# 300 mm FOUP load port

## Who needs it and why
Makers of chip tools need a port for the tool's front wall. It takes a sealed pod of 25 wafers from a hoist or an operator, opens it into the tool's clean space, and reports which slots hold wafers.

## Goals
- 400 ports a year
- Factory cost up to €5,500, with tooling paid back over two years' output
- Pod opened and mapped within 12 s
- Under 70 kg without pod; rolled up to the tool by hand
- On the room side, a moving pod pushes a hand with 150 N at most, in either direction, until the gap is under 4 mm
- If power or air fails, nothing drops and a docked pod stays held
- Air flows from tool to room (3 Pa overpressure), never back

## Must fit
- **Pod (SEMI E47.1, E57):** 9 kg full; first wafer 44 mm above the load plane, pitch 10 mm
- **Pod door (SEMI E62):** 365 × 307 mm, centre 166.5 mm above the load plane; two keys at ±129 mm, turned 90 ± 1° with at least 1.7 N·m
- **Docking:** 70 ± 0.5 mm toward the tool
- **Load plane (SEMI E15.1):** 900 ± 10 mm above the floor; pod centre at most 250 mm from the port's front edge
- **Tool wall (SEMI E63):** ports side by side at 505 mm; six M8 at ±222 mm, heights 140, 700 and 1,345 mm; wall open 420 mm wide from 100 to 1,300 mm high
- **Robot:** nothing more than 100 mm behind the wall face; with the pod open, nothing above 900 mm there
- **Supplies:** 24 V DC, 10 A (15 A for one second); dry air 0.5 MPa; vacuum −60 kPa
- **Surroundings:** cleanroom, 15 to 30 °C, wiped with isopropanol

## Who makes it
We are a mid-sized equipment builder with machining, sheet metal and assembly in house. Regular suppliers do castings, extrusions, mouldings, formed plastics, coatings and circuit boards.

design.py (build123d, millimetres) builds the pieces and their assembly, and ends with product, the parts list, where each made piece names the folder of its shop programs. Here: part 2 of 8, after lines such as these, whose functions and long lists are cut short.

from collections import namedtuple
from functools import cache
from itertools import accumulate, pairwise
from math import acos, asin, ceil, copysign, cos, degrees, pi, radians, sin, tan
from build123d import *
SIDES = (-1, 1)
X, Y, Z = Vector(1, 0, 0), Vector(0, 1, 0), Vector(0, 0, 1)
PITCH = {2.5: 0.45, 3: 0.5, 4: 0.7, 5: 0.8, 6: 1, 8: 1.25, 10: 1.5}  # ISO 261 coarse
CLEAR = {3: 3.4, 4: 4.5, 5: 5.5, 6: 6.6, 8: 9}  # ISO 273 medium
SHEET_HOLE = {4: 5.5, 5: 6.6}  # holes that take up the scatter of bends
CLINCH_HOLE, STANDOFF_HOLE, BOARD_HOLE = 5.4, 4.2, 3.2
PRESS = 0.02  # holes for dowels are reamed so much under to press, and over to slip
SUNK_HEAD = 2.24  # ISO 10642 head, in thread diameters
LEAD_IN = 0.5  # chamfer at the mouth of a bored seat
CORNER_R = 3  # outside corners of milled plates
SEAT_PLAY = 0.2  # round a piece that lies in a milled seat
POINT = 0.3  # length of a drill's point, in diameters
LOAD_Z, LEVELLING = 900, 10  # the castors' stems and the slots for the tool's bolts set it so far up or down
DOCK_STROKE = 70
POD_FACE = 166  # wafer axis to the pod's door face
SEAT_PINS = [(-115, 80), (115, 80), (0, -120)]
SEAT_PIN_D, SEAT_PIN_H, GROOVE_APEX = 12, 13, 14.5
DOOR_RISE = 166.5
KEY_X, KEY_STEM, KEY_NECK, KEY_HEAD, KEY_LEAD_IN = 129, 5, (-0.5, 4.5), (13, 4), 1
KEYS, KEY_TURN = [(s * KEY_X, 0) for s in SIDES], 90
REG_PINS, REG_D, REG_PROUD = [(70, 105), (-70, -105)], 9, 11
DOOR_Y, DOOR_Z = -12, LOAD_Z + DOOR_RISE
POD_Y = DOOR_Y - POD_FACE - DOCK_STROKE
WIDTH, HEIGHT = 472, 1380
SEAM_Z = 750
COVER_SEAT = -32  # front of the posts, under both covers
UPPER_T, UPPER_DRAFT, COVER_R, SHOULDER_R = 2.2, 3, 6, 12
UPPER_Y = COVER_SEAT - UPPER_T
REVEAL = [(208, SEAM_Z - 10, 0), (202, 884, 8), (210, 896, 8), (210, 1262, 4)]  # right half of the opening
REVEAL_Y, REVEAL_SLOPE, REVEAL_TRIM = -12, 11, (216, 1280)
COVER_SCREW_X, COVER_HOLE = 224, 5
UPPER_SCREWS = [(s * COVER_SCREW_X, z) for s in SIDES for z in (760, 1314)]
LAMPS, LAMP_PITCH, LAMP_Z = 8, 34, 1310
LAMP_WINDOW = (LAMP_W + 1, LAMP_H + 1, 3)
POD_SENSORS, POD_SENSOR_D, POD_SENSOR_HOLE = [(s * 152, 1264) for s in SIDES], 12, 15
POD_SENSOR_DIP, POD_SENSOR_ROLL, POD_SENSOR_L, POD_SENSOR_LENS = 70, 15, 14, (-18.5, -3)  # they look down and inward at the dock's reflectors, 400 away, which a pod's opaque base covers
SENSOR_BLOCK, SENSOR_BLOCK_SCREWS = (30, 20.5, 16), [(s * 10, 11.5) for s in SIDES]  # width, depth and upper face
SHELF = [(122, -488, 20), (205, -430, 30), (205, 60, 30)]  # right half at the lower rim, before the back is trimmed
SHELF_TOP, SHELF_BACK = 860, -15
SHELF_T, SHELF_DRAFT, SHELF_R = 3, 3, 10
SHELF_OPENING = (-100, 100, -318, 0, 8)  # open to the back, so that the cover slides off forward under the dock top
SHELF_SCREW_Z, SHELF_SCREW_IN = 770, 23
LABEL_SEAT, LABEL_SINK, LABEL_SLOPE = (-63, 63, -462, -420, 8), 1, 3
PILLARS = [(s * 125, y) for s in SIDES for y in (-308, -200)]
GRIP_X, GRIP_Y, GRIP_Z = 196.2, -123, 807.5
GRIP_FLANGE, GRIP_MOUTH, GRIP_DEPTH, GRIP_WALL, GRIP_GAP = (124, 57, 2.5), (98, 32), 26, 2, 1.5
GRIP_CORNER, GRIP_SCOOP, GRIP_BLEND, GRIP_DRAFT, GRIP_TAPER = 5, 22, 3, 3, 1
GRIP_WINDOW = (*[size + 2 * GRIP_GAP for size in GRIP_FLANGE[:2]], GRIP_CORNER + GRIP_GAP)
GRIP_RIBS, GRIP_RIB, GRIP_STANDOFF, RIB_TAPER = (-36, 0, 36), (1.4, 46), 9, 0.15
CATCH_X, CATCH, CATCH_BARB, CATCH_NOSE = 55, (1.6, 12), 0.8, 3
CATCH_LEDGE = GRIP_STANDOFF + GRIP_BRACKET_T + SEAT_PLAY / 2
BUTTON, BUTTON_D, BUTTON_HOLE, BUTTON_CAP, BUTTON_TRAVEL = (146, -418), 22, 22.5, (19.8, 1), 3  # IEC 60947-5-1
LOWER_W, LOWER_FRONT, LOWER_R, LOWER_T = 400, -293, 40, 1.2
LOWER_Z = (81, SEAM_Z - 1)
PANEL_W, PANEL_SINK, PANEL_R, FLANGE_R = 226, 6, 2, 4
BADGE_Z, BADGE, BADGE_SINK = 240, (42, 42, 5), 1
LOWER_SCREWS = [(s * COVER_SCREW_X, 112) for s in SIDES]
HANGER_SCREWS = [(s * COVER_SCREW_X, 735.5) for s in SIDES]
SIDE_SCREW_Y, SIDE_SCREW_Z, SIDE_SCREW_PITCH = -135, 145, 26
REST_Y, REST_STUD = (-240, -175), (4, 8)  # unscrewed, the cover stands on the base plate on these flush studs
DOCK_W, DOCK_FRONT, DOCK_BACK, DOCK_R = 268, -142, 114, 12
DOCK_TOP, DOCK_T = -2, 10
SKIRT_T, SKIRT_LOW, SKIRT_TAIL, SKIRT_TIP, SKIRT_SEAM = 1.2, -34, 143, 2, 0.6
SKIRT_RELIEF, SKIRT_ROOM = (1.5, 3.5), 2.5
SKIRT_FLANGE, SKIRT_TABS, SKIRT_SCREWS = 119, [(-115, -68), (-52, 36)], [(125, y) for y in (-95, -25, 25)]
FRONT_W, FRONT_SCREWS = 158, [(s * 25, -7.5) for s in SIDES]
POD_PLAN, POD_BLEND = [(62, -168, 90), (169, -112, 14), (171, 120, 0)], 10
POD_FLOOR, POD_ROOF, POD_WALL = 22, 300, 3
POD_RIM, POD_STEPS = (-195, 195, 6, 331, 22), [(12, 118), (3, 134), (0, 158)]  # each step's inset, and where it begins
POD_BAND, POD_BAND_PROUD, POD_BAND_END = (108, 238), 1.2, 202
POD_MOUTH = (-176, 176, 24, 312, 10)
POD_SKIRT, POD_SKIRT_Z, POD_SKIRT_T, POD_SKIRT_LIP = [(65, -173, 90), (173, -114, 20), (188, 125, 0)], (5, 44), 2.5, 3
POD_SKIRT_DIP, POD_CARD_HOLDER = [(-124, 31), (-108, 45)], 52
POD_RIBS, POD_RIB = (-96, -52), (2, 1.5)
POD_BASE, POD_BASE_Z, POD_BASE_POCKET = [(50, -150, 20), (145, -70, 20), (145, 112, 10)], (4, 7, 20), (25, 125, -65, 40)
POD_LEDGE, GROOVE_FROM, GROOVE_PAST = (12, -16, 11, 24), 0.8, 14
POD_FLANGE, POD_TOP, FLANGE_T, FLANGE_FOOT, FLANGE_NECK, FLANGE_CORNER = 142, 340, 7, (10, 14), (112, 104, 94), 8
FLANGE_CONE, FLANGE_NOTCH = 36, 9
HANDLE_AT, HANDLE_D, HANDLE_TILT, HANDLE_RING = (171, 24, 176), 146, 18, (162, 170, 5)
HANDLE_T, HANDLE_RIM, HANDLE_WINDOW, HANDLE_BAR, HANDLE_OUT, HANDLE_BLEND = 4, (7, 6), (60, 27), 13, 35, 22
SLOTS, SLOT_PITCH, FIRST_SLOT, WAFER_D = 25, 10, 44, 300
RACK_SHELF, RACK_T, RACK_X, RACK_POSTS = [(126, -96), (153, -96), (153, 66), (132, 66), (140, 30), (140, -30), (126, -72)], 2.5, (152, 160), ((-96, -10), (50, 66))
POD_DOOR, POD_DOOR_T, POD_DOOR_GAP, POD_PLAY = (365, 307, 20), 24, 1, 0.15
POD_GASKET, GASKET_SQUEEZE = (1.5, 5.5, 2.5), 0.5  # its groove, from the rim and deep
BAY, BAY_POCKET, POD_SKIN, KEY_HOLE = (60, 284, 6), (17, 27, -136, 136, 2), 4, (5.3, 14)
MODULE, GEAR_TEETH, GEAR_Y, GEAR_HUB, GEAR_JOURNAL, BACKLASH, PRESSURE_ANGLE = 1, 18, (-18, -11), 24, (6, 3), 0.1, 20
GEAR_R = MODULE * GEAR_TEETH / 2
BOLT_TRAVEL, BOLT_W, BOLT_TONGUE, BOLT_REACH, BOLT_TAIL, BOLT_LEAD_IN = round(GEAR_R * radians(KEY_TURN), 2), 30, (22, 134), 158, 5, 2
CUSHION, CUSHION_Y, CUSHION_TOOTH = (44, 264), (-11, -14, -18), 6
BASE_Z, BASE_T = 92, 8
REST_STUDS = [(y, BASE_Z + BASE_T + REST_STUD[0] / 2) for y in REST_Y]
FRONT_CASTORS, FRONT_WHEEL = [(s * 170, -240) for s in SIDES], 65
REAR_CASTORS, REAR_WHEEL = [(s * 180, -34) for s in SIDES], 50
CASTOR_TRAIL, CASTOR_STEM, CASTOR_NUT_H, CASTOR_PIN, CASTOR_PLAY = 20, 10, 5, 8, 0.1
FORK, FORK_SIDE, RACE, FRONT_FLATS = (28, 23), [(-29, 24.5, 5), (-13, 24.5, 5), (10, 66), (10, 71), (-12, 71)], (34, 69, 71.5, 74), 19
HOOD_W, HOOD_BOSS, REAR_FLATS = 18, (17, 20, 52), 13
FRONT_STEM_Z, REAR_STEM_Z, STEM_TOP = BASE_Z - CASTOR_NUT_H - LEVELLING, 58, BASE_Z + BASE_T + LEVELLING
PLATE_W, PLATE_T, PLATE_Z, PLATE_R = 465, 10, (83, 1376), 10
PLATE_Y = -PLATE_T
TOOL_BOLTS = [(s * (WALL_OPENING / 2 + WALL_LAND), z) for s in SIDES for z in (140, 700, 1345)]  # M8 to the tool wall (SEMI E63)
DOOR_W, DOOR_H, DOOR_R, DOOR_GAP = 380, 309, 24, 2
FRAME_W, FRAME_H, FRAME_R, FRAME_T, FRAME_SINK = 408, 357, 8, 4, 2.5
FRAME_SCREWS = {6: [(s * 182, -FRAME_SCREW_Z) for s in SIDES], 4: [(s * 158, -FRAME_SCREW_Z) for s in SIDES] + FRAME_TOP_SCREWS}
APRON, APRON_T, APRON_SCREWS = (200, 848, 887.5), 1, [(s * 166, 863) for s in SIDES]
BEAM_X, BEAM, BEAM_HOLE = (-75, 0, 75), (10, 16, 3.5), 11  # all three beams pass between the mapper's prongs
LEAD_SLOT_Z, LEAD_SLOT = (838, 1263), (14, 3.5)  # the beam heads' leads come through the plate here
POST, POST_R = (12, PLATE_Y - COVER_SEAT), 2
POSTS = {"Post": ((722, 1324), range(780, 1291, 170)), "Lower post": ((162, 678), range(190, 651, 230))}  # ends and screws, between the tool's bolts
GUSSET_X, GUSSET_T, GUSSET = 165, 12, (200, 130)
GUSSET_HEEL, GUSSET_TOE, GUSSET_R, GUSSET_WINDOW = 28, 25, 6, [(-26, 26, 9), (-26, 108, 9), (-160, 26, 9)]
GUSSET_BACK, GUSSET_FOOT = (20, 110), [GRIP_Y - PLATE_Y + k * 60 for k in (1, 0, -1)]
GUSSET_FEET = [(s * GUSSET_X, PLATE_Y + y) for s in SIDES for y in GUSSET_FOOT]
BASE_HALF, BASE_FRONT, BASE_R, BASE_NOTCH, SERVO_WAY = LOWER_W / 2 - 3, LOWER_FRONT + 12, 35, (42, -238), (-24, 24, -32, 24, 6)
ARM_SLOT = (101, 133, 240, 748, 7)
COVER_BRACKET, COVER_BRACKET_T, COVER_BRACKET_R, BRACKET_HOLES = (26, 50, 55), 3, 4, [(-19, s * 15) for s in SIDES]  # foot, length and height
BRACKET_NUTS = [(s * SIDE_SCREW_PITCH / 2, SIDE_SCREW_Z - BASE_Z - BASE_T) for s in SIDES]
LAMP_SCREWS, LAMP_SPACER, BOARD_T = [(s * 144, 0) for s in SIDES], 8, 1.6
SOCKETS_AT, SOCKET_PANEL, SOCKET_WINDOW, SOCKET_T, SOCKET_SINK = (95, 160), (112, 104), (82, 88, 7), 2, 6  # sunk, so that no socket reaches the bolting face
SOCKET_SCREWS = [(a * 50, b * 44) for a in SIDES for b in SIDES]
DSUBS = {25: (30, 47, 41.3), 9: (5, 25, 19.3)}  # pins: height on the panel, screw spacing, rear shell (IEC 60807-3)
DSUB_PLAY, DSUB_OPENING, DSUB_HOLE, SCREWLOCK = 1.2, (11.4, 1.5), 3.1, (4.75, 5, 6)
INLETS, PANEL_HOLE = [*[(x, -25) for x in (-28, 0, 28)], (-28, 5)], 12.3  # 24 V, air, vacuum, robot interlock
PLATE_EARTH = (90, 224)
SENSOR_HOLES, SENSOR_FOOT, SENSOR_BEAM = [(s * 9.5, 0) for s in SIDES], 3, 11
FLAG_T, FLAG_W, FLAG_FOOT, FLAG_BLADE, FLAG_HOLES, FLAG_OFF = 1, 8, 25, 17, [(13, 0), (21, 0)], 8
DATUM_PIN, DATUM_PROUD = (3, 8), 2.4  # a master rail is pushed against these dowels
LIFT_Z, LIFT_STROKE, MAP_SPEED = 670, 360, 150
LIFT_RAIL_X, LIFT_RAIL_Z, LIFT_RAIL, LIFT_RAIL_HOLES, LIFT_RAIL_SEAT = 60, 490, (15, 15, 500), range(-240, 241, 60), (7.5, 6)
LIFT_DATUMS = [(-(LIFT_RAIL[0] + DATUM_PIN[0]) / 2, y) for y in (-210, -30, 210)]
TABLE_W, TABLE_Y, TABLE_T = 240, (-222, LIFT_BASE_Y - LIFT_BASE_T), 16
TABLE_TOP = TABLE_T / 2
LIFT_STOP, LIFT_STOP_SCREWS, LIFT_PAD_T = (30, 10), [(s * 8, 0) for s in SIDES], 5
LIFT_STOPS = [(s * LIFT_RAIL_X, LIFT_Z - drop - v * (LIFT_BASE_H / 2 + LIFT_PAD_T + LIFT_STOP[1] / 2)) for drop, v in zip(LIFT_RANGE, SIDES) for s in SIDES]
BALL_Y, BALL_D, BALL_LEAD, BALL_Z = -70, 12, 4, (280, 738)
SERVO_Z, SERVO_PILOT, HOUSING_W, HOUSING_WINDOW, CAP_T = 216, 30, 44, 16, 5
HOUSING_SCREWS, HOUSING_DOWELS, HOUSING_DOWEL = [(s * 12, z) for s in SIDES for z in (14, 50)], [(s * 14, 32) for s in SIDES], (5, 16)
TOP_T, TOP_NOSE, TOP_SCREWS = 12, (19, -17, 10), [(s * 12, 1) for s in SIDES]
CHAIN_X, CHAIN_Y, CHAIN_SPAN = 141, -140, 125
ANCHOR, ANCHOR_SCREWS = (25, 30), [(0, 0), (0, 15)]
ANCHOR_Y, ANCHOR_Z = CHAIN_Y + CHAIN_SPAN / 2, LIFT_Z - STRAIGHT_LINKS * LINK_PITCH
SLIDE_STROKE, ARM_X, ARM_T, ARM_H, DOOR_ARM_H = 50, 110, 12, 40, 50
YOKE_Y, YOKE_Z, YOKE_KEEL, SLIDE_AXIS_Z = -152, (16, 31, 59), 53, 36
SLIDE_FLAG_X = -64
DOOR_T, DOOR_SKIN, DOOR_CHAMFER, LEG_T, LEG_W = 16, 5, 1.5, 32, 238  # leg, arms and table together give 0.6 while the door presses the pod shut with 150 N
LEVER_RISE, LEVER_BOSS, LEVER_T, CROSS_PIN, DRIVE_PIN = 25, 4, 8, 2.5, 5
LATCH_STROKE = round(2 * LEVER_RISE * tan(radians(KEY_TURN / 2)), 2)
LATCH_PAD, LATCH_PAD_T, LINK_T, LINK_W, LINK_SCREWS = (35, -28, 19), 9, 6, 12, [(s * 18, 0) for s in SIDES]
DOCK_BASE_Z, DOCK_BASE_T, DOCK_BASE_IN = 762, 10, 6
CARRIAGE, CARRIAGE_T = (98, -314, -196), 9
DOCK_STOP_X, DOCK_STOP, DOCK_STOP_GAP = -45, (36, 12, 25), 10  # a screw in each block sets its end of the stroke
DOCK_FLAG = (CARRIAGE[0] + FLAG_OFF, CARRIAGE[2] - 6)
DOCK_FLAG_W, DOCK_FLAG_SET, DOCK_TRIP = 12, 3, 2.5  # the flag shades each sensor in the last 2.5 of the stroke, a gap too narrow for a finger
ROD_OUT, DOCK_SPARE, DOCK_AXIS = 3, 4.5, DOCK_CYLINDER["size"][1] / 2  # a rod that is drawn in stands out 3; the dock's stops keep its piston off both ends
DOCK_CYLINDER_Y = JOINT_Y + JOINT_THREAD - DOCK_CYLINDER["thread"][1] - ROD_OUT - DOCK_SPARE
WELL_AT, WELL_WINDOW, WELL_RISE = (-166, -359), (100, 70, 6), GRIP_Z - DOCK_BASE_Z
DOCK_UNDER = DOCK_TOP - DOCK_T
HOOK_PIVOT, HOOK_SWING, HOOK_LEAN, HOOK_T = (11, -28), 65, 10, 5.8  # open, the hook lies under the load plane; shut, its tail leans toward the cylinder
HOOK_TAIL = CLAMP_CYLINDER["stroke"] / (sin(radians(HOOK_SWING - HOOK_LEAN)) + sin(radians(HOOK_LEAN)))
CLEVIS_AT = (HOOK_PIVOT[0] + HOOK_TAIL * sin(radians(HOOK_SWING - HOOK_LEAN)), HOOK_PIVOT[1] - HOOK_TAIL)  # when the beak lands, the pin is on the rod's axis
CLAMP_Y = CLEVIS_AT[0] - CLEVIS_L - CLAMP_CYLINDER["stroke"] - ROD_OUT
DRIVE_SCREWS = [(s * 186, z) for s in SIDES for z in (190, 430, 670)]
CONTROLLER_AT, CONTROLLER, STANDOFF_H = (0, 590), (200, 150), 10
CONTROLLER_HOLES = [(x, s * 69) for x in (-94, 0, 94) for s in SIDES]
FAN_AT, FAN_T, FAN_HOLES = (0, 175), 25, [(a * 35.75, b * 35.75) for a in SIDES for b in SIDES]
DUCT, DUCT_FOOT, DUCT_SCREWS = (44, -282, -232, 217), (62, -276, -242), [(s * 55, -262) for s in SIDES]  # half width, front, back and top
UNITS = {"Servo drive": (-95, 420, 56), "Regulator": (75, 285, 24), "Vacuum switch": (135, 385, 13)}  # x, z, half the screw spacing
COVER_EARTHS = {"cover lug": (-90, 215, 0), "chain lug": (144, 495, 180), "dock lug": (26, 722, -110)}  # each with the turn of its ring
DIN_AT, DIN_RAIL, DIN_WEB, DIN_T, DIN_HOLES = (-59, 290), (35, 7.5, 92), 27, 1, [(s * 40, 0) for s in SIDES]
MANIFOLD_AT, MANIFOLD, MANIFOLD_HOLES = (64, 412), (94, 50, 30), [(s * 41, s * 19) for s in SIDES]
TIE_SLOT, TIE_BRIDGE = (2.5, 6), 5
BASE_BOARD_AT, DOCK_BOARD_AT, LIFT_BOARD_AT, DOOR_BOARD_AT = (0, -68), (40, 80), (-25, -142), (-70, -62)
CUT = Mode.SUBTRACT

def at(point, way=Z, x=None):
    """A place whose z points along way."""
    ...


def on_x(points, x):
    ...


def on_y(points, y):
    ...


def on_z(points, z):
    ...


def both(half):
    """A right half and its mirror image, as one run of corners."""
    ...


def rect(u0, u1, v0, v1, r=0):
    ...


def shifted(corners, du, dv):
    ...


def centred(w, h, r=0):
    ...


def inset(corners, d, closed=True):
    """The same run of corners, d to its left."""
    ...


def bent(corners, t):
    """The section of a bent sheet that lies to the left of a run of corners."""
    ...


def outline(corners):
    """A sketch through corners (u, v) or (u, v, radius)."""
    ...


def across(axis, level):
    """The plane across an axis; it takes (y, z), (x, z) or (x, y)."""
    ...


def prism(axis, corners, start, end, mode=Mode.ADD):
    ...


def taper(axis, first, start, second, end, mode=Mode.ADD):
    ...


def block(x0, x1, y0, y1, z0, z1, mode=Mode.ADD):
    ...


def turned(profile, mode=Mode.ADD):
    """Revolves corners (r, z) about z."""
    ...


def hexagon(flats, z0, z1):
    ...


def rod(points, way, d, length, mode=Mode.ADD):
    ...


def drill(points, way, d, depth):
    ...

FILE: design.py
def drill_blind(points, way, d, depth):
    """Holes that end in the drill's point."""
    with Locations(*[at(p, way) for p in points]):
        add(Solid.revolve((Plane.XZ * outline([(0, 0), (d / 2, 0), (d / 2, depth), (0, depth + POINT * d)])).face(), 360, Axis.Z), mode=CUT)


def clear(points, way, m, depth):
    drill(points, way, CLEAR[m], depth)


def tap(points, way, m, depth):
    """Blind threads, drilled two pitches deeper."""
    drill(points, way, m, depth)
    drill(points, way, m - PITCH[m], depth + 2 * PITCH[m])


def tap_through(points, way, m, depth):
    drill(points, way, m, depth)


def sink(points, way, m, depth):
    """Clearance holes, countersunk for ISO 10642."""
    with Locations(*[at(p, -way) for p in points]):
        CounterSinkHole(CLEAR[m] / 2, SUNK_HEAD * m / 2, depth, 90)


def bore(points, way, d, depth):
    """Seats of bearings and pilots, with a lead-in."""
    with Locations(*[at(p, -way) for p in points]):
        CounterSinkHole(d / 2, d / 2 + LEAD_IN, depth, 90)


def tie_slots(axis, ties, level, t):
    """Two slots for each tie, with a bridge between them."""
    w, length = TIE_SLOT
    with BuildSketch(across(axis, level)) as slots:
        with Locations(*[Location((u, v, 0), turn) for u, v, turn in ties.values()]):
            with GridLocations(0, TIE_BRIDGE + w, 1, 2):
                SlotOverall(length, w)
    extrude(slots.sketch, amount=t, dir=axis, mode=CUT)


def edges_at(part, axis, level):
    return [e for e in part.edges() if all(abs((e @ t).dot(axis) - level) < 1e-3 for t in (0, 0.5, 1))]


def face_at(part, z):
    return part.faces().filter_by(Plane.XY).filter_by_position(Axis.Z, z - 0.01, z + 0.01)[0]


ORIGIN = [(0, 0, 0)]


# ======== Covers
def surround(skin):
    """The upper cover as a solid, less a skin."""
    half, top, front = WIDTH / 2 - skin, HEIGHT - skin, UPPER_Y + skin
    lean = -front * tan(radians(UPPER_DRAFT))

    def opening(y):
        x_in, z_in = (y - UPPER_Y) * tan(radians(UPPER_DRAFT)), (y - UPPER_Y) / (REVEAL_Y - UPPER_Y) * REVEAL_SLOPE
        *side, (x, z, r) = [(x - x_in, z, r) for x, z, r in REVEAL]
        return inset(both([*side, (x, z - z_in + 0.1 * skin, r)]), -skin)

    with BuildPart() as slab:
        taper(Y, rect(-half, half, SEAM_Z - skin, top), 0, rect(-half + lean, half - lean, SEAM_Z - skin, top - lean), front)
        fillet([e for e in slab.edges() if e.center().Z > top - 5 and abs((e % 0).Y) > 0.9], SHOULDER_R - skin)
        fillet([e for e in edges_at(slab, Y, front) if e.center().Z > SEAM_Z + 1], COVER_R - skin)
        taper(Y, opening(UPPER_Y - 1), UPPER_Y - 1, opening(1), 1, CUT)
        fillet([e for e in edges_at(slab, Y, front) if abs(e.center().X) < REVEAL_TRIM[0] and SEAM_Z + 1 < e.center().Z < REVEAL_TRIM[1]], UPPER_T + 1 - skin)
    return slab.part


@cache
def make_upper_cover():
    half, top = REVEAL_TRIM
    with BuildPart() as cover:
        add(surround(0))
        add(surround(UPPER_T), mode=CUT)
        block(-half, half, REVEAL_Y, 1, SEAM_Z - 1, top, CUT)  # the reveal ends just short of the window frame
        prism(Y, shifted(centred(*LAMP_WINDOW), 0, LAMP_Z), UPPER_Y, COVER_SEAT, CUT)
        drill(on_y(POD_SENSORS, UPPER_Y), Y, POD_SENSOR_HOLE, REVEAL_Y - UPPER_Y)
        drill(on_y(UPPER_SCREWS, UPPER_Y), Y, COVER_HOLE, UPPER_T)
    return cover.part


def shelf_wall(k, along, z):
    """A point on the right half of the shelf's drafted wall, from corner k, and the way out of the wall there."""
    a, b = Vector(*SHELF[k][:2]), Vector(*SHELF[k + 1][:2])
    run = (b - a).normalized()
    out, lean = run.cross(Z), radians(SHELF_DRAFT)
    return a + run * along + Z * z - out * ((z - SEAM_Z) * tan(lean)), out * cos(lean) + Z * sin(lean)


def on_both_walls(point, way):
    return [Plane(origin=(s * point.X, point.Y, point.Z), x_dir=Z.cross(w), z_dir=w) for s in SIDES for w in [Vector(s * way.X, way.Y, way.Z)]]


BEVEL_SEATS = on_both_walls(*shelf_wall(0, SHELF_SCREW_IN, SHELF_SCREW_Z))
GRIP_WAY = X.rotate(Axis.Y, -SHELF_DRAFT)
GRIP_SEATS = on_both_walls(Vector(GRIP_X, GRIP_Y, GRIP_Z), GRIP_WAY)
GRIP_BRACKET_X = GRIP_X + ((GRIP_Z - DOCK_BASE_Z) * GRIP_WAY.Z - GRIP_STANDOFF) / GRIP_WAY.X


def shelf_form(skin):
    """The shelf cover as a solid, less a skin."""
    with BuildPart() as form:
        extrude(across(Z, SEAM_Z) * outline(inset(both(SHELF), skin / cos(radians(SHELF_DRAFT)))), amount=SHELF_TOP - SEAM_Z - skin, taper=SHELF_DRAFT)
        fillet(edges_at(form, Z, SHELF_TOP - skin), SHELF_R - skin)
        taper(Z, rect(*LABEL_SEAT), SHELF_TOP - skin, inset(rect(*LABEL_SEAT), LABEL_SLOPE), SHELF_TOP - skin - LABEL_SINK, CUT)
    return form.part


@cache
def make_shelf_cover():
    with BuildPart() as cover:
        add(shelf_form(0))
        add(shelf_form(SHELF_T), mode=CUT)
        block(-WIDTH, WIDTH, SHELF_BACK, WIDTH, SEAM_Z - 1, SHELF_TOP + 1, CUT)
        prism(Z, rect(*SHELF_OPENING), SHELF_TOP - SHELF_T, SHELF_TOP, CUT)
        drill(on_z(PILLARS, SHELF_TOP), -Z, COVER_HOLE, SHELF_T)
        drill(on_z([BUTTON], SHELF_TOP), -Z, BUTTON_HOLE, SHELF_T)
        for seat in BEVEL_SEATS:
            drill([seat.origin + seat.z_dir], -seat.z_dir, COVER_HOLE, SHELF_T + 2)
        prism(X, shifted(centred(*GRIP_WINDOW), GRIP_Y, GRIP_Z), -WIDTH / 2, WIDTH / 2, CUT)
        prism(X, shifted(centred(*WELL_WINDOW), WELL_AT[1], GRIP_Z), -WIDTH / 2, 0, CUT)
    return cover.part


@cache
def make_lower_cover():
    front, flange = LOWER_FRONT, COVER_SEAT - LOWER_T
    half = [(PANEL_W / 2, front + PANEL_SINK, PANEL_R), (PANEL_W / 2 + PANEL_SINK, front, PANEL_R + LOWER_T), (LOWER_W / 2, front, LOWER_R),
            (LOWER_W / 2, flange, FLANGE_R), (WIDTH / 2, flange, FLANGE_R + LOWER_T), (WIDTH / 2, 0, 0)]
    panel = front + PANEL_SINK
    badge = shifted(centred(*BADGE), 0, BADGE_Z)
    with BuildPart() as cover:
        prism(Z, bent(both(half)[len(half):] + half, LOWER_T), *LOWER_Z)
        taper(Y, inset(badge, -BADGE_SINK), panel + LOWER_T, badge, panel + LOWER_T + BADGE_SINK)
        taper(Y, inset(badge, -BADGE_SINK), panel, badge, panel + BADGE_SINK, CUT)
        drill(on_y(LOWER_SCREWS, flange), Y, SHEET_HOLE[4], LOWER_T)
        drill(on_y(HANGER_SCREWS, flange), Y, SHEET_HOLE[5], LOWER_T)
        drill([(-WIDTH / 2, SIDE_SCREW_Y + s * SIDE_SCREW_PITCH / 2, SIDE_SCREW_Z) for s in SIDES], X, SHEET_HOLE[4], WIDTH)
        drill(on_x(REST_STUDS, -WIDTH / 2), X, REST_STUD[0], WIDTH)
    return cover.part


def scoop(skin):
    """The grip's pocket as a solid, with a skin; its floor sweeps up from the lower lip."""
    mouth, face, back = inset(centred(*GRIP_MOUTH), -skin), GRIP_FLANGE[2], -GRIP_DEPTH - skin
    with BuildPart() as pocket:
        taper(Z, mouth, face, inset(mouth, GRIP_TAPER), back)
        lower, *_, upper = sorted(edges_at(pocket, Z, back), key=lambda edge: edge.center().Y)
        fillet(lower, GRIP_SCOOP + skin)
        fillet([e for e in pocket.edges() if e.center().Z < face - 1 and (abs(e.center().X) > 1 or (e.center() - upper.center()).length < 1)], GRIP_CORNER + skin)
    return pocket.part


@cache
def make_grip():
    """Recessed pull; z points out of the shelf. Its ribs butt on the bracket."""
    (w, h, t), rib, arm = GRIP_FLANGE, centred(*GRIP_RIB), centred(*CATCH)
    with BuildPart() as catch:
        root = shifted(arm, CATCH_X - CATCH[0] / 2, 0)
        (x0, y0, _), _, (x1, y1, _), _ = neck = inset(root, RIB_TAPER)
        taper(Z, root, t / 2, neck, -CATCH_LEDGE)
        taper(Z, rect(x0, x1 + CATCH_BARB, y0, y1), -CATCH_LEDGE, inset(neck, RIB_TAPER / 3), -CATCH_LEDGE - CATCH_NOSE)
    with BuildPart() as ribs:
        for x in GRIP_RIBS:
            taper(Z, shifted(rib, x, 0), t / 2, shifted(inset(rib, RIB_TAPER), x, 0), -GRIP_STANDOFF)
    with BuildPart() as grip:
        extrude(outline(centred(w, h, GRIP_CORNER)), amount=t, taper=GRIP_DRAFT)
        fillet(edges_at(grip, Z, t), GRIP_BLEND / 2)
        add(scoop(GRIP_WALL))
        fillet(face_at(grip, 0).inner_wires()[0].edges(), GRIP_WALL / 2)
        add([ribs.part, catch.part, catch.part.rotate(Axis.Z, 180)])
        fillet(grip.edges(Select.NEW), GRIP_WALL / 4)
        add(scoop(0), mode=CUT)
        fillet(face_at(grip, t).inner_wires()[0].edges(), GRIP_BLEND)
    return grip.part


@cache
def make_dock_skirt_right():
    half, t, (gap, drop) = DOCK_W / 2, SKIRT_T, SKIRT_RELIEF
    with BuildPart() as skirt:
        prism(Z, bent([(FRONT_W / 2 + SKIRT_SEAM, DOCK_FRONT), (half, DOCK_FRONT, DOCK_R), (half, SKIRT_TAIL)], t), SKIRT_LOW, DOCK_TOP)
        prism(X, [(DOCK_BACK, DOCK_TOP), (SKIRT_TAIL, SKIRT_LOW + SKIRT_TIP), (SKIRT_TAIL, DOCK_TOP)], half - t, half, CUT)
        for y0, y1 in SKIRT_TABS:
            block(half - t, half, y0 - gap, y1 + gap, DOCK_TOP - drop, DOCK_TOP, CUT)  # bend reliefs
            prism(Y, bent([(half, DOCK_TOP - drop - gap), (half, DOCK_TOP, 2 * t), (SKIRT_FLANGE, DOCK_TOP)], t), y0, y1)
        clear(on_z(SKIRT_SCREWS, DOCK_TOP), -Z, 3, t)
    return skirt.part


@cache
def make_dock_skirt_left():
    with BuildPart() as skirt:
        mirror(make_dock_skirt_right(), about=Plane.YZ)
    return skirt.part


@cache
def make_dock_front():
    with BuildPart() as front:
        prism(Y, rect(-FRONT_W / 2, FRONT_W / 2, SKIRT_LOW, DOCK_TOP, 1), -SKIRT_T, 0)
        clear(on_y(FRONT_SCREWS, 0), -Y, 4, SKIRT_T)
    return front.part


# ======== Pod: bought, the work that the port handles
POD_DOOR_FACE = centred(*POD_DOOR)
CUSHION_Z = FIRST_SLOT + (SLOTS - 1) * SLOT_PITCH / 2 - DOOR_RISE


def pod_form(skin):
    """The shell's box as a solid, less a skin."""
    *nose, (x, y, r) = POD_PLAN
    with BuildPart() as form:
        prism(Z, inset(both([*nose, (x, y + 2 * skin, r)]), skin), POD_FLOOR + skin, POD_ROOF - skin)
        fillet([e for e in edges_at(form, Z, POD_ROOF - skin) if e.center().Y < y - 1], POD_BLEND - skin)
    return form.part


@cache
def make_pod_shell():
    (hx, hy, hz), (inner, outer, proud), half = HANDLE_AT, HANDLE_RING, BOLT_TONGUE[0] / 2 + POD_DOOR_GAP
    with BuildPart() as band:  # the viewing window round the back
        prism(Z, inset(both(POD_PLAN), -POD_BAND_PROUD), *POD_BAND)
        block(-WIDTH, WIDTH, hy, WIDTH, *POD_BAND, CUT)
        drill([(-WIDTH / 2, hy, hz)], X, POD_BAND_END, WIDTH)
    with BuildPart() as shell:
        add([pod_form(0), band.part])
        for step_in, start in POD_STEPS:
            prism(Y, inset(rect(*POD_RIM), step_in), start, POD_FACE)
        rod([(-hx - proud, hy, hz)], X, outer, 2 * (hx + proud))
        for s in SIDES:
            drill([(s * hx, hy, hz)], X * s, inner, proud)
            prism(Z, inset(shifted(rect(-half, half, *GEAR_Y), s * KEY_X, POD_FACE), -POD_PLAY), 0, POD_TOP, CUT)  # latch pockets
        add(pod_form(POD_WALL), mode=CUT)
        prism(Y, rect(*POD_MOUTH), POD_STEPS[0][1] + POD_WALL, POD_FACE, CUT)
        prism(Y, shifted(inset(POD_DOOR_FACE, -POD_DOOR_GAP), 0, DOOR_RISE), POD_FACE - POD_DOOR_T, POD_FACE, CUT)
    return shell.part


@cache
def make_pod_skirt():
    plan, (low, high), (foot, top) = both(POD_SKIRT), POD_SKIRT_Z, POD_SKIRT_DIP
    rib, proud = POD_RIB
    with BuildPart() as ribs:
        for y in POD_RIBS:
            block(-WIDTH, WIDTH, y, y + rib, low, high)
        for s in SIDES:
            block(s * POD_CARD_HOLDER, s * (POD_CARD_HOLDER - rib), -WIDTH, 0, low, high)
        prism(Z, inset(plan, -proud), low, high, Mode.INTERSECT)
    with BuildPart() as skirt:
        prism(Z, plan, low, high)
        prism(Z, inset(plan, -POD_SKIRT_LIP), low, low + POD_SKIRT_LIP)
        add(ribs.part)
        for ends in ((POD_FLOOR, high), (low, POD_BASE_Z[2])):
            prism(Z, inset(plan, POD_SKIRT_T), *ends, CUT)
        block(-WIDTH, WIDTH, POD_STEPS[0][1], WIDTH, low, high, CUT)
        for s in SIDES:
            prism(X, [(-WIDTH, foot[1]), foot, top, (-WIDTH, top[1])], s * POD_CARD_HOLDER, s * WIDTH, CUT)
    return skirt.part


@cache
def make_pod_base():
    """Coupling plate with the three V grooves and the clamp ledge of SEMI E57 and E47.1."""
    (low, floor, top), (half, front, ledge, back), (x0, x1, y0, y1) = POD_BASE_Z, POD_LEDGE, POD_BASE_POCKET
    with BuildPart() as base:
        prism(Z, both(POD_BASE), low, top)
        for pin in SEAT_PINS:
            out = Vector(pin)
            with BuildSketch(Plane(origin=out * GROOVE_FROM, x_dir=Z.cross(out), z_dir=out)):
                Polygon((-GROOVE_APEX, 0), (GROOVE_APEX, 0), (0, GROOVE_APEX), align=None)
            extrude(amount=(1 - GROOVE_FROM) * out.length + GROOVE_PAST, dir=out.normalized(), mode=CUT)
        block(-half, half, front, ledge, low, top, CUT)
        block(-half, half, ledge, back, floor, top, CUT)
        for s in SIDES:
            block(s * x0, s * x1, y0, y1, floor, top, CUT)
    return base.part


@cache
def make_pod_flange():
    def square(side):
        a, b = side / 2, side / 2 - FLANGE_CORNER
        return both([(b, -a), (a, -b), (a, b), (b, a)])

    (foot, slope), (shoulder, neck, hollow), under, r = [POD_ROOF + z for z in FLANGE_FOOT], FLANGE_NECK, POD_TOP - FLANGE_T, FLANGE_CONE / 2
    with BuildPart() as flange:
        prism(Z, square(POD_FLANGE), POD_ROOF, foot)
        taper(Z, square(POD_FLANGE), foot, square(shoulder), slope)
        prism(Z, square(neck), slope, under)
        prism(Z, square(POD_FLANGE), under, POD_TOP)
        prism(Z, square(hollow), POD_ROOF, under, CUT)
        turned([(0, under), (r - FLANGE_T, under), (r, POD_TOP), (0, POD_TOP)], CUT)
        with BuildSketch(across(Z, under)):
            with PolarLocations(POD_FLANGE / 2, 4):
                Rectangle(FLANGE_NOTCH, FLANGE_NOTCH, rotation=45)
        extrude(amount=FLANGE_T, mode=CUT)
    return flange.part


@cache
def make_pod_handle():
    """z points out of the pod, x runs along the bar; the rim sweeps up into two horns."""
    r, (rim_w, rim_h), bar = HANDLE_D / 2, HANDLE_RIM, HANDLE_BAR / 2
    with BuildPart() as handle:
        turned(rect(r - rim_w, r, 0, HANDLE_OUT))
        prism(X, both([(r + 1, 0), (r + 1, HANDLE_T), (bar, 2 * rim_h, HANDLE_BLEND), (bar - 1, HANDLE_OUT)]), -r, r, Mode.INTERSECT)
        with BuildSketch():
            Circle(r - 1)
            Ellipse(*HANDLE_WINDOW, mode=CUT)
        extrude(amount=HANDLE_T)
        revolve(Pos(0, 0, HANDLE_OUT) * outline(both([(r + 2, 0), (r + 2, bar, 2)])), Axis((0, 0, HANDLE_OUT), X))
    return handle.part


@cache
def make_pod_rack_right():
    with BuildPart() as rack:
        for post in RACK_POSTS:
            block(*RACK_X, *post, POD_FLOOR + POD_WALL, FIRST_SLOT + (SLOTS - 0.5) * SLOT_PITCH)
        with BuildSketch(*[across(Z, FIRST_SLOT + k * SLOT_PITCH) for k in range(SLOTS)]):
            Polygon(*RACK_SHELF, align=None)
        extrude(amount=-RACK_T)
    return rack.part


@cache
def make_pod_rack_left():
    with BuildPart() as rack:
        mirror(make_pod_rack_right(), about=Plane.YZ)
    return rack.part


def gasket_ring(proud, mode=Mode.ADD):
    outer, inner, depth = POD_GASKET
    extrude(across(Y, depth - POD_DOOR_T) * (outline(inset(POD_DOOR_FACE, outer)) - outline(inset(POD_DOOR_FACE, inner))), amount=depth + proud, dir=-Y, mode=mode)


@cache
def make_pod_door():
    """Each of its two bays takes a gear and two latch bars under a cover; key slots and pin holes to SEMI E62."""
    (floor, top), (tongue, shoulder), hole = GEAR_Y, BOLT_TONGUE, REG_D + 2 * POD_PLAY
    with BuildPart() as door:
        prism(Y, POD_DOOR_FACE, -POD_DOOR_T, 0)
        gasket_ring(0, CUT)
        for x, z in KEYS:
            prism(Y, shifted(centred(*BAY), x, z), -POD_DOOR_T, floor, CUT)
            prism(Y, shifted(centred(BOLT_W + 2 * POD_PLAY, 2 * shoulder), x, z), floor, -POD_SKIN, CUT)
            prism(Y, shifted(centred(*KEY_HOLE), x, z), -POD_SKIN, 0, CUT)
            prism(Z, rect(x - tongue / 2 - POD_PLAY, x + tongue / 2 + POD_PLAY, floor, top), -DOOR_H, DOOR_H, CUT)
            for s in SIDES:
                prism(Y, shifted(rect(s * BAY_POCKET[0], s * BAY_POCKET[1], *BAY_POCKET[2:]), x, z), floor, -POD_SKIN, CUT)
        with BuildSketch(across(Y, 0)):
            with Locations(REG_PINS[0]):
                Circle(hole / 2)
            with Locations(REG_PINS[1]):
                SlotOverall(1.5 * hole, hole)
        extrude(amount=REG_PROUD + 2, dir=-Y, mode=CUT)
        drill([(0, -POD_FACE, CUSHION_Z - CUSHION[1] / 2)], Z, WAFER_D + 4 * POD_DOOR_GAP, CUSHION[1])  # hollowed for the wafers
        prism(Y, shifted(centred(*CUSHION), 0, CUSHION_Z), -POD_DOOR_T, CUSHION_Y[0], CUT)
    return door.part


@cache
def make_pod_gasket():
    with BuildPart() as gasket:
        gasket_ring(GASKET_SQUEEZE)
    return gasket.part


@cache
def make_pod_cushion():
    """Its teeth stand between the wafers' edges."""
    back, root, tip = CUSHION_Y
    with BuildPart() as cushion:
        prism(Y, centred(*CUSHION), root, back)
        with BuildSketch(across(Y, root)):
            with GridLocations(0, SLOT_PITCH, 1, SLOTS + 1):
                Rectangle(CUSHION[0], CUSHION_TOOTH)
        extrude(amount=root - tip, dir=-Y)
    return cushion.part


@cache
def make_pod_latch_cover():
    journal, depth = GEAR_JOURNAL
    with BuildPart() as cover:
        prism(Y, centred(*BAY), -POD_DOOR_T, GEAR_Y[0])
        drill([(0, GEAR_Y[0], 0)], -Y, journal + POD_PLAY, depth)
    return cover.part


def flank(radius):
    """The point at this radius on the involute flank of a tooth that lies along x."""
    pitch_angle, angle = radians(PRESSURE_ANGLE), acos(min(GEAR_R * cos(radians(PRESSURE_ANGLE)) / radius, 1))
    half = (pi * MODULE / 2 - BACKLASH) / (2 * GEAR_R) + tan(pitch_angle) - pitch_angle - tan(angle) + angle
    return radius * cos(half), radius * sin(half)


@cache
def make_pod_latch_gear():
    """The key's head lies in the socket of its hub."""
    (floor, top), (journal, depth), root = GEAR_Y, GEAR_JOURNAL, GEAR_R - 1.25 * MODULE
    foot, base, pitch, tip = map(flank, (root - MODULE, GEAR_R * cos(radians(PRESSURE_ANGLE)), GEAR_R, GEAR_R + MODULE))
    with BuildSketch() as tooth:
        with BuildLine():
            Polyline((foot[0], 0), foot, base)
            ThreePointArc(base, pitch, tip)
            Line(tip, (tip[0], 0))
            mirror(about=Plane.XZ)
        make_face()
    with BuildPart() as gear:
        with BuildSketch(across(Y, floor)):
            Circle(root)
            with PolarLocations(0, GEAR_TEETH):
                add(tooth.sketch)
        extrude(amount=top - floor, dir=Y)
        rod([(0, floor, 0)], -Y, journal, depth - POD_PLAY)
        rod([(0, top, 0)], Y, GEAR_HUB, -top - POD_SKIN - POD_PLAY)
        prism(Y, centred(KEY_STEM + BACKLASH, KEY_HOLE[1]), -KEY_NECK[1] - KEY_HEAD[1] - 1, 0, CUT)
    return gear.part


@cache
def make_pod_latch_bar():
    """The upper one, shot, from its gear's axis; withdrawn, its tail meets the other bar."""
    (floor, top), (tongue, shoulder), half, heel = GEAR_Y, BOLT_TONGUE, BOLT_W / 2, BOLT_TAIL + 2 * BOLT_TRAVEL
    tips, roots, slope = GEAR_R - MODULE, GEAR_R + 1.25 * MODULE, tan(radians(PRESSURE_ANGLE))
    with BuildPart() as bar:
        with BuildSketch(across(Y, floor)):
            add(outline([(tips, heel), (tips, -BOLT_TAIL), (half, -BOLT_TAIL), *both([(half, shoulder), (tongue / 2, shoulder), (tongue / 2, BOLT_REACH)]), (-half, heel)]))
            with Locations(*[(0, k * pi * MODULE) for k in range(-1, ceil(BOLT_TRAVEL / (pi * MODULE)) + 2)]):
                Polygon(*[(x, s * (pi * MODULE / 4 + (GEAR_R - x) * slope)) for x, s in ((tips, -1), (roots, -1), (roots, 1), (tips, 1))], align=None, mode=CUT)
        extrude(amount=top - floor - POD_PLAY, dir=Y)
        chamfer(bar.edges().group_by(Axis.Z)[-1].sort_by(Axis.Y)[-1], BOLT_LEAD_IN)
    return bar.part


# ======== Castors: bought; z = 0 on the floor, the wheel trails toward -y
def stem(flats, low, high, pin_z):
    """M10 levelling stem, its hexagon and the pin on which the castor swivels."""
    rod([(0, 0, high)], Z, CASTOR_STEM, STEM_TOP - high)
    hexagon(flats, low, high)
    rod([(0, 0, pin_z)], Z, CASTOR_PIN, low - pin_z)


@cache
def make_front_stem():
    d, low, middle, high = RACE
    with BuildPart() as piece:
        stem(FRONT_FLATS, high, FRONT_STEM_Z, low)
        rod([(0, 0, middle)], Z, d, high - middle)
    return piece.part


@cache
def make_front_castor():
    (d, low, middle, high), (outside, inside) = RACE, FORK
    with BuildPart() as castor:
        prism(X, FORK_SIDE, -outside / 2, outside / 2)
        prism(Z, centred(inside, 2 * FRONT_WHEEL), 0, low, CUT)
        rod([(0, 0, low)], Z, d, middle - low)
        drill([(0, 0, low)], Z, CASTOR_PIN + CASTOR_PLAY, middle - low)
        rod([(-d / 2, -CASTOR_TRAIL, FRONT_WHEEL / 2)], X, CASTOR_PIN, d)
    return castor.part


@cache
def make_front_wheel():
    r = FRONT_WHEEL / 2
    side = [(4.05, 11.3), (9, 11.3), (10, 6), (r - 10, 6), (r - 9, 10.5), (r, 10.5, 5)]
    with BuildPart() as wheel:
        turned([*side, *[(c[0], -c[1], *c[2:]) for c in reversed(side)]])
    return wheel.part


@cache
def make_rear_stem():
    d, low, high = HOOD_BOSS
    with BuildPart() as piece:
        stem(REAR_FLATS, high, REAR_STEM_Z, low)
    return piece.part


@cache
def make_rear_castor():
    """The hood between twin wheels."""
    axle, (d, low, high) = (-HOOD_W / 2, -CASTOR_TRAIL, REAR_WHEEL / 2), HOOD_BOSS
    with BuildPart() as castor:
        rod([Vector(axle) + Z * 2], X, REAR_WHEEL - 2, HOOD_W)
        rod([(0, 0, low)], Z, d, high - low)
        drill([(0, 0, low)], Z, CASTOR_PIN + CASTOR_PLAY, high - low)
        drill([axle], X, CASTOR_PIN + CASTOR_PLAY, HOOD_W)
    return castor.part


@cache
def make_rear_wheel():
    r = REAR_WHEEL / 2
    side = [(0, 17), (r - 6, 17), (r - 5, 19), (r, 19, 3), (r, 9.3, 1), (4, 9.3)]
    with BuildPart() as wheel:
        turned([*side, *[(c[0], -c[1], *c[2:]) for c in reversed(side)]])
    return wheel.part


# ======== Places that two pieces share
DOCK, DOOR, LIFT = Pos(0, POD_Y, LOAD_Z), Pos(0, DOOR_Y, DOOR_Z), Pos(0, 0, LIFT_Z)
OVER = Rot(0, 180, 0)
COVER_BRACKETS = [at((s * (LOWER_W / 2 - LOWER_T), SIDE_SCREW_Y, 0), Z, X * s) for s in SIDES]
BEAMS = [at((x, 0, DOOR_Z + s * (DOOR_H / 2 + DOOR_GAP)), Y, X * -s) for x in BEAM_X for s in SIDES]
LIFT_SENSORS = [at((0, PLATE_Y, LIFT_Z - drop), -Y) for drop in (0, LIFT_STROKE)]
SLIDE_SENSORS = [Pos(SLIDE_FLAG_X, YOKE_Y + run, TABLE_TOP) for run in (0, SLIDE_STROKE)]
DOCK_SENSORS = [Pos(DOCK_FLAG[0], DOCK_FLAG[1] + run + s * (DOCK_FLAG_W / 2 - DOCK_TRIP), 0) for run, s in zip((0, DOCK_STROKE), SIDES)]
POD_SENSOR_SEAT = at((0, *POD_SENSOR_LENS), -Y.rotate(Axis.X, POD_SENSOR_DIP)) * Pos(0, 0, -POD_SENSOR_L)
SENSOR_BLOCKS = [Pos(p) * Rot(0, s * POD_SENSOR_ROLL, 0) for s, p in zip(SIDES, on_y(POD_SENSORS, PLATE_Y))]
LATCH_SENSORS = [at((s * LATCH_STROKE / 2, DOOR_T, LEVER_RISE + LATCH_PAD[1] - FLAG_OFF), Y, Z) for s in SIDES]
PLUNGER_SENSOR = at((0, SENSOR_BEAM, -17), -Y)
LIFT_FLAG = at((0, TABLE_Y[1], 0), Y)
YOKE_FLAG = at((SLIDE_FLAG_X, 0, YOKE_Z[1]), -Z, -X)
CARRIAGE_FLAG = at((*DOCK_FLAG, CARRIAGE_T + FLAG_T), -Z, -X)
LATCH_FLAG = at((0, LATCH_PAD_T + FLAG_T, LATCH_PAD[1] - FLAG_OFF), -Y, Z)
BASE_BOARD, DOCK_BOARD = Pos(*BASE_BOARD_AT), at((*DOCK_BOARD_AT, DOCK_UNDER), -Z, Y)
DOCK_RAM = at((0, DOCK_CYLINDER_Y, DOCK_AXIS), Y, X)
DOCK_STOPS = [at((DOCK_STOP_X, y, 0), Z, X * s) for s, y in zip(SIDES, (CARRIAGE[1], CARRIAGE[2] + DOCK_STROKE))]
CLAMP_RAM = at((0, CLAMP_Y, CLEVIS_AT[1]), Y, -Z)
HOOK_PIN = (-Z * HOOK_TAIL).rotate(Axis.X, -HOOK_LEAN)
COVER_BLOCKS = [at(p.origin - p.z_dir * SHELF_T + p.y_dir * ((DOCK_BASE_Z - p.origin.Z + p.z_dir.Z * SHELF_T) / p.y_dir.Z), Z, p.x_dir) for p in BEVEL_SEATS]

CLINCHES = [(x + s * half, z) for x, z, half in UNITS.values() for s in SIDES] + shifted(MANIFOLD_HOLES, *MANIFOLD_AT) + shifted(DIN_HOLES, *DIN_AT) + shifted(FAN_HOLES, *FAN_AT) + [p[:2] for p in COVER_EARTHS.values()]
STANDOFFS = [(CONTROLLER_AT[0] + x, CONTROLLER_AT[1] + z) for x, z in CONTROLLER_HOLES]
DOOR_FACE, FRAME_FACE = centred(DOOR_W, DOOR_H, DOOR_R), centred(FRAME_W, FRAME_H, FRAME_R)


def spots(places, points):
    """Points of a piece, at each of its places."""
    return [(place * Pos(p)).position for place in places for p in points]


# ======== Frame
@cache
def make_port_plate():
    gusset_z = [z for d in GUSSET_BACK for z in (BASE_Z + BASE_T + d, DOCK_BASE_Z - DOCK_BASE_T - d)]
    with BuildPart() as plate:
        prism(Y, rect(-PLATE_W / 2, PLATE_W / 2, *PLATE_Z, PLATE_R), PLATE_Y, 0)
        prism(Y, shifted(inset(DOOR_FACE, -DOOR_GAP), 0, DOOR_Z), PLATE_Y, 0, CUT)
        prism(Y, shifted(inset(FRAME_FACE, -SEAT_PLAY), 0, DOOR_Z), PLATE_Y, PLATE_Y + FRAME_SINK, CUT)
        prism(Y, shifted(centred(*SOCKET_WINDOW), *SOCKETS_AT), PLATE_Y, 0, CUT)
        for s in SIDES:
            prism(Y, rect(s * ARM_SLOT[0], s * ARM_SLOT[1], *ARM_SLOT[2:]), PLATE_Y, 0, CUT)
        for x in BEAM_X:
            half = BEAM[0] / 2 + SEAT_PLAY
            prism(Y, rect(x - half, x + half, *LEAD_SLOT_Z), -BEAM[2], 0, CUT)
            for z in LEAD_SLOT_Z:
                prism(Y, shifted(centred(2 * half, *LEAD_SLOT), x, z), PLATE_Y, 0, CUT)
        with BuildSketch(across(Y, 0)):
            with Locations(*TOOL_BOLTS):
                SlotCenterToCenter(2 * LEVELLING, CLEAR[8], rotation=90)
        extrude(amount=PLATE_T, dir=-Y, mode=CUT)
        drill(on_y(shifted(LIFT_DATUMS, LIFT_RAIL_X, LIFT_RAIL_Z), 0), -Y, DATUM_PIN[0] - PRESS, PLATE_T)
        drill(on_y(shifted(HOUSING_DOWELS, 0, SERVO_Z), 0), -Y, HOUSING_DOWEL[0] + PRESS, PLATE_T)
        sink(on_y([(s * GUSSET_X, z) for s in SIDES for z in gusset_z] + shifted(HOUSING_SCREWS, 0, SERVO_Z), 0), -Y, 6, PLATE_T)
        sink(on_y([(s * COVER_SCREW_X, z) for s in SIDES for span, heights in POSTS.values() for z in heights] + shifted(TOP_SCREWS, 0, BALL_Z[1]) + shifted(ANCHOR_SCREWS, CHAIN_X, ANCHOR_Z), 0), -Y, 5, PLATE_T)
        sink(on_y([p for stop in LIFT_STOPS for p in shifted(LIFT_STOP_SCREWS, *stop)], 0), -Y, 5, PLATE_T)
        sink(spots(SENSOR_BLOCKS, on_y(SENSOR_BLOCK_SCREWS, PLATE_T)), -Y, 5, PLATE_T)
        tap_through(on_y(shifted(FRAME_SCREWS[6], 0, DOOR_Z), 0), -Y, 6, PLATE_T)
        rail_holes = [(s * LIFT_RAIL_X, LIFT_RAIL_Z + z) for s in SIDES for z in LIFT_RAIL_HOLES]
        tap_through(on_y(shifted(FRAME_SCREWS[4], 0, DOOR_Z) + rail_holes + DRIVE_SCREWS + APRON_SCREWS + LOWER_SCREWS + shifted(SOCKET_SCREWS, *SOCKETS_AT) + [PLATE_EARTH], 0), -Y, 4, PLATE_T)
        tap_through(spots(LIFT_SENSORS, SENSOR_HOLES) + spots(BEAMS, [(0, BEAM_HOLE, PLATE_Y)]) + on_y(shifted(LAMP_SCREWS, 0, LAMP_Z), PLATE_Y), Y, 3, PLATE_T)
    return plate.part


@cache
def make_window_frame():
    with BuildPart() as frame:
        prism(Y, FRAME_FACE, -FRAME_T, 0)
        prism(Y, inset(DOOR_FACE, -DOOR_GAP), -FRAME_T, 0, CUT)
        for m, points in FRAME_SCREWS.items():
            sink(on_y(points, -FRAME_T), Y, m, FRAME_T)
        clear(on_y([(x, s * (DOOR_H / 2 + DOOR_GAP + BEAM_HOLE)) for x in BEAM_X for s in SIDES], 0), -Y, 3, 1)  # for the tips of the beam sensors' screws
    return frame.part


@cache
def make_apron():
    half, low, high = APRON
    with BuildPart() as apron:
        prism(Y, rect(-half, half, 0, high - low, 2), -APRON_T, 0)
        clear(on_y(shifted(APRON_SCREWS, 0, -low), 0), -Y, 4, APRON_T)
    return apron.part


def post_bar(name):
    (w, depth), (span, heights) = POST, POSTS[name]
    prism(Z, rect(-w / 2, w / 2, -depth, 0, POST_R), *span)
    tap([(0, 0, z) for z in heights], -Y, 5, 12)


@cache
def make_post():
    with BuildPart() as post:
        post_bar("Post")
        tap([(0, -POST[1], z) for x, z in UPPER_SCREWS if x > 0], Y, 4, 11)
        tap([(0, -POST[1], z) for x, z in HANGER_SCREWS if x > 0], Y, 5, 12)
    return post.part


@cache
def make_lower_post():
    with BuildPart() as post:
        post_bar("Lower post")
    return post.part


@cache
def make_sensor_block():
    """Its slanted underside aims a pod sensor."""
    (w, depth, top), seat = SENSOR_BLOCK, Plane(POD_SENSOR_SEAT)
    face = [(y, seat.origin.Z + (seat.origin.Y - y) / tan(radians(POD_SENSOR_DIP))) for y in (-depth, 0)]
    with BuildPart() as wedge:
        prism(X, [(0, top), (-depth, top), *face], -w / 2, w / 2)
        tap_through([seat.origin], -seat.z_dir, 6, top)
        tap(on_y(SENSOR_BLOCK_SCREWS, 0), -Y, 5, 7)
    return wedge.part


@cache
def make_gusset():
    reach, rise = GUSSET
    with BuildPart() as gusset:
        prism(X, [(0, 0), (0, rise), (-GUSSET_HEEL, rise, GUSSET_R), (-reach, GUSSET_TOE, GUSSET_R), (-reach, 0)], -GUSSET_T / 2, GUSSET_T / 2)
        prism(X, GUSSET_WINDOW, -GUSSET_T / 2, GUSSET_T / 2, CUT)
        tap([(0, 0, z) for z in GUSSET_BACK], -Y, 6, 14)
        tap([(0, y, 0) for y in GUSSET_FOOT], Z, 6, 14)
    return gusset.part


@cache
def make_base_plate():
    with BuildPart() as base:
        prism(Z, both([(*BASE_NOTCH, 6), (BASE_NOTCH[0], BASE_FRONT, 4), (BASE_HALF, BASE_FRONT, BASE_R), (BASE_HALF, PLATE_Y, 2)]), -BASE_T, 0)  # the fan blows out through the notch
        prism(Z, shifted(rect(*SERVO_WAY), 0, BALL_Y), -BASE_T, 0, CUT)  # the servo comes out downward
        clear(on_z(GUSSET_FEET, 0), -Z, 6, BASE_T)
        tap_through(on_z(FRONT_CASTORS + REAR_CASTORS, 0), -Z, CASTOR_STEM, BASE_T)
        tap_through(spots(COVER_BRACKETS, BRACKET_HOLES) + on_z(DUCT_SCREWS, 0), -Z, 4, BASE_T)
    return base.part


@cache
def make_cover_bracket():
    (foot, length, height), t = COVER_BRACKET, COVER_BRACKET_T
    with BuildPart() as bracket:
        prism(Y, bent([(-foot, 0), (0, 0, COVER_BRACKET_R + t), (0, height)], t), -length / 2, length / 2)
        clear(on_z(BRACKET_HOLES, 0), Z, 4, t)
        drill(on_x(BRACKET_NUTS, 0), -X, CLINCH_HOLE, t)
    return bracket.part


@cache
def make_connector_panel():
    with BuildPart() as panel:
        prism(Z, centred(*SOCKET_PANEL, CORNER_R), 0, SOCKET_T)
        clear(on_z(SOCKET_SCREWS, 0), Z, 4, SOCKET_T)
        drill(on_z(INLETS, 0), Z, PANEL_HOLE, SOCKET_T)
        for y, spacing, shell in DSUBS.values():
            prism(Z, shifted(centred(shell + DSUB_PLAY, *DSUB_OPENING), 0, y), 0, SOCKET_T, CUT)
            with BuildSketch():
                with Locations((0, y)):
                    SlotCenterToCenter(spacing, DSUB_HOLE)
            extrude(amount=SOCKET_T, mode=CUT)
    return panel.part


@cache
def make_panel_frame():
    with BuildPart() as frame:
        prism(Z, inset(centred(*SOCKET_PANEL, CORNER_R), -CORNER_R), 0, SOCKET_SINK)
        prism(Z, centred(*SOCKET_WINDOW), 0, SOCKET_SINK, CUT)
        clear(on_z(SOCKET_SCREWS, 0), Z, 4, SOCKET_SINK)
    return frame.part
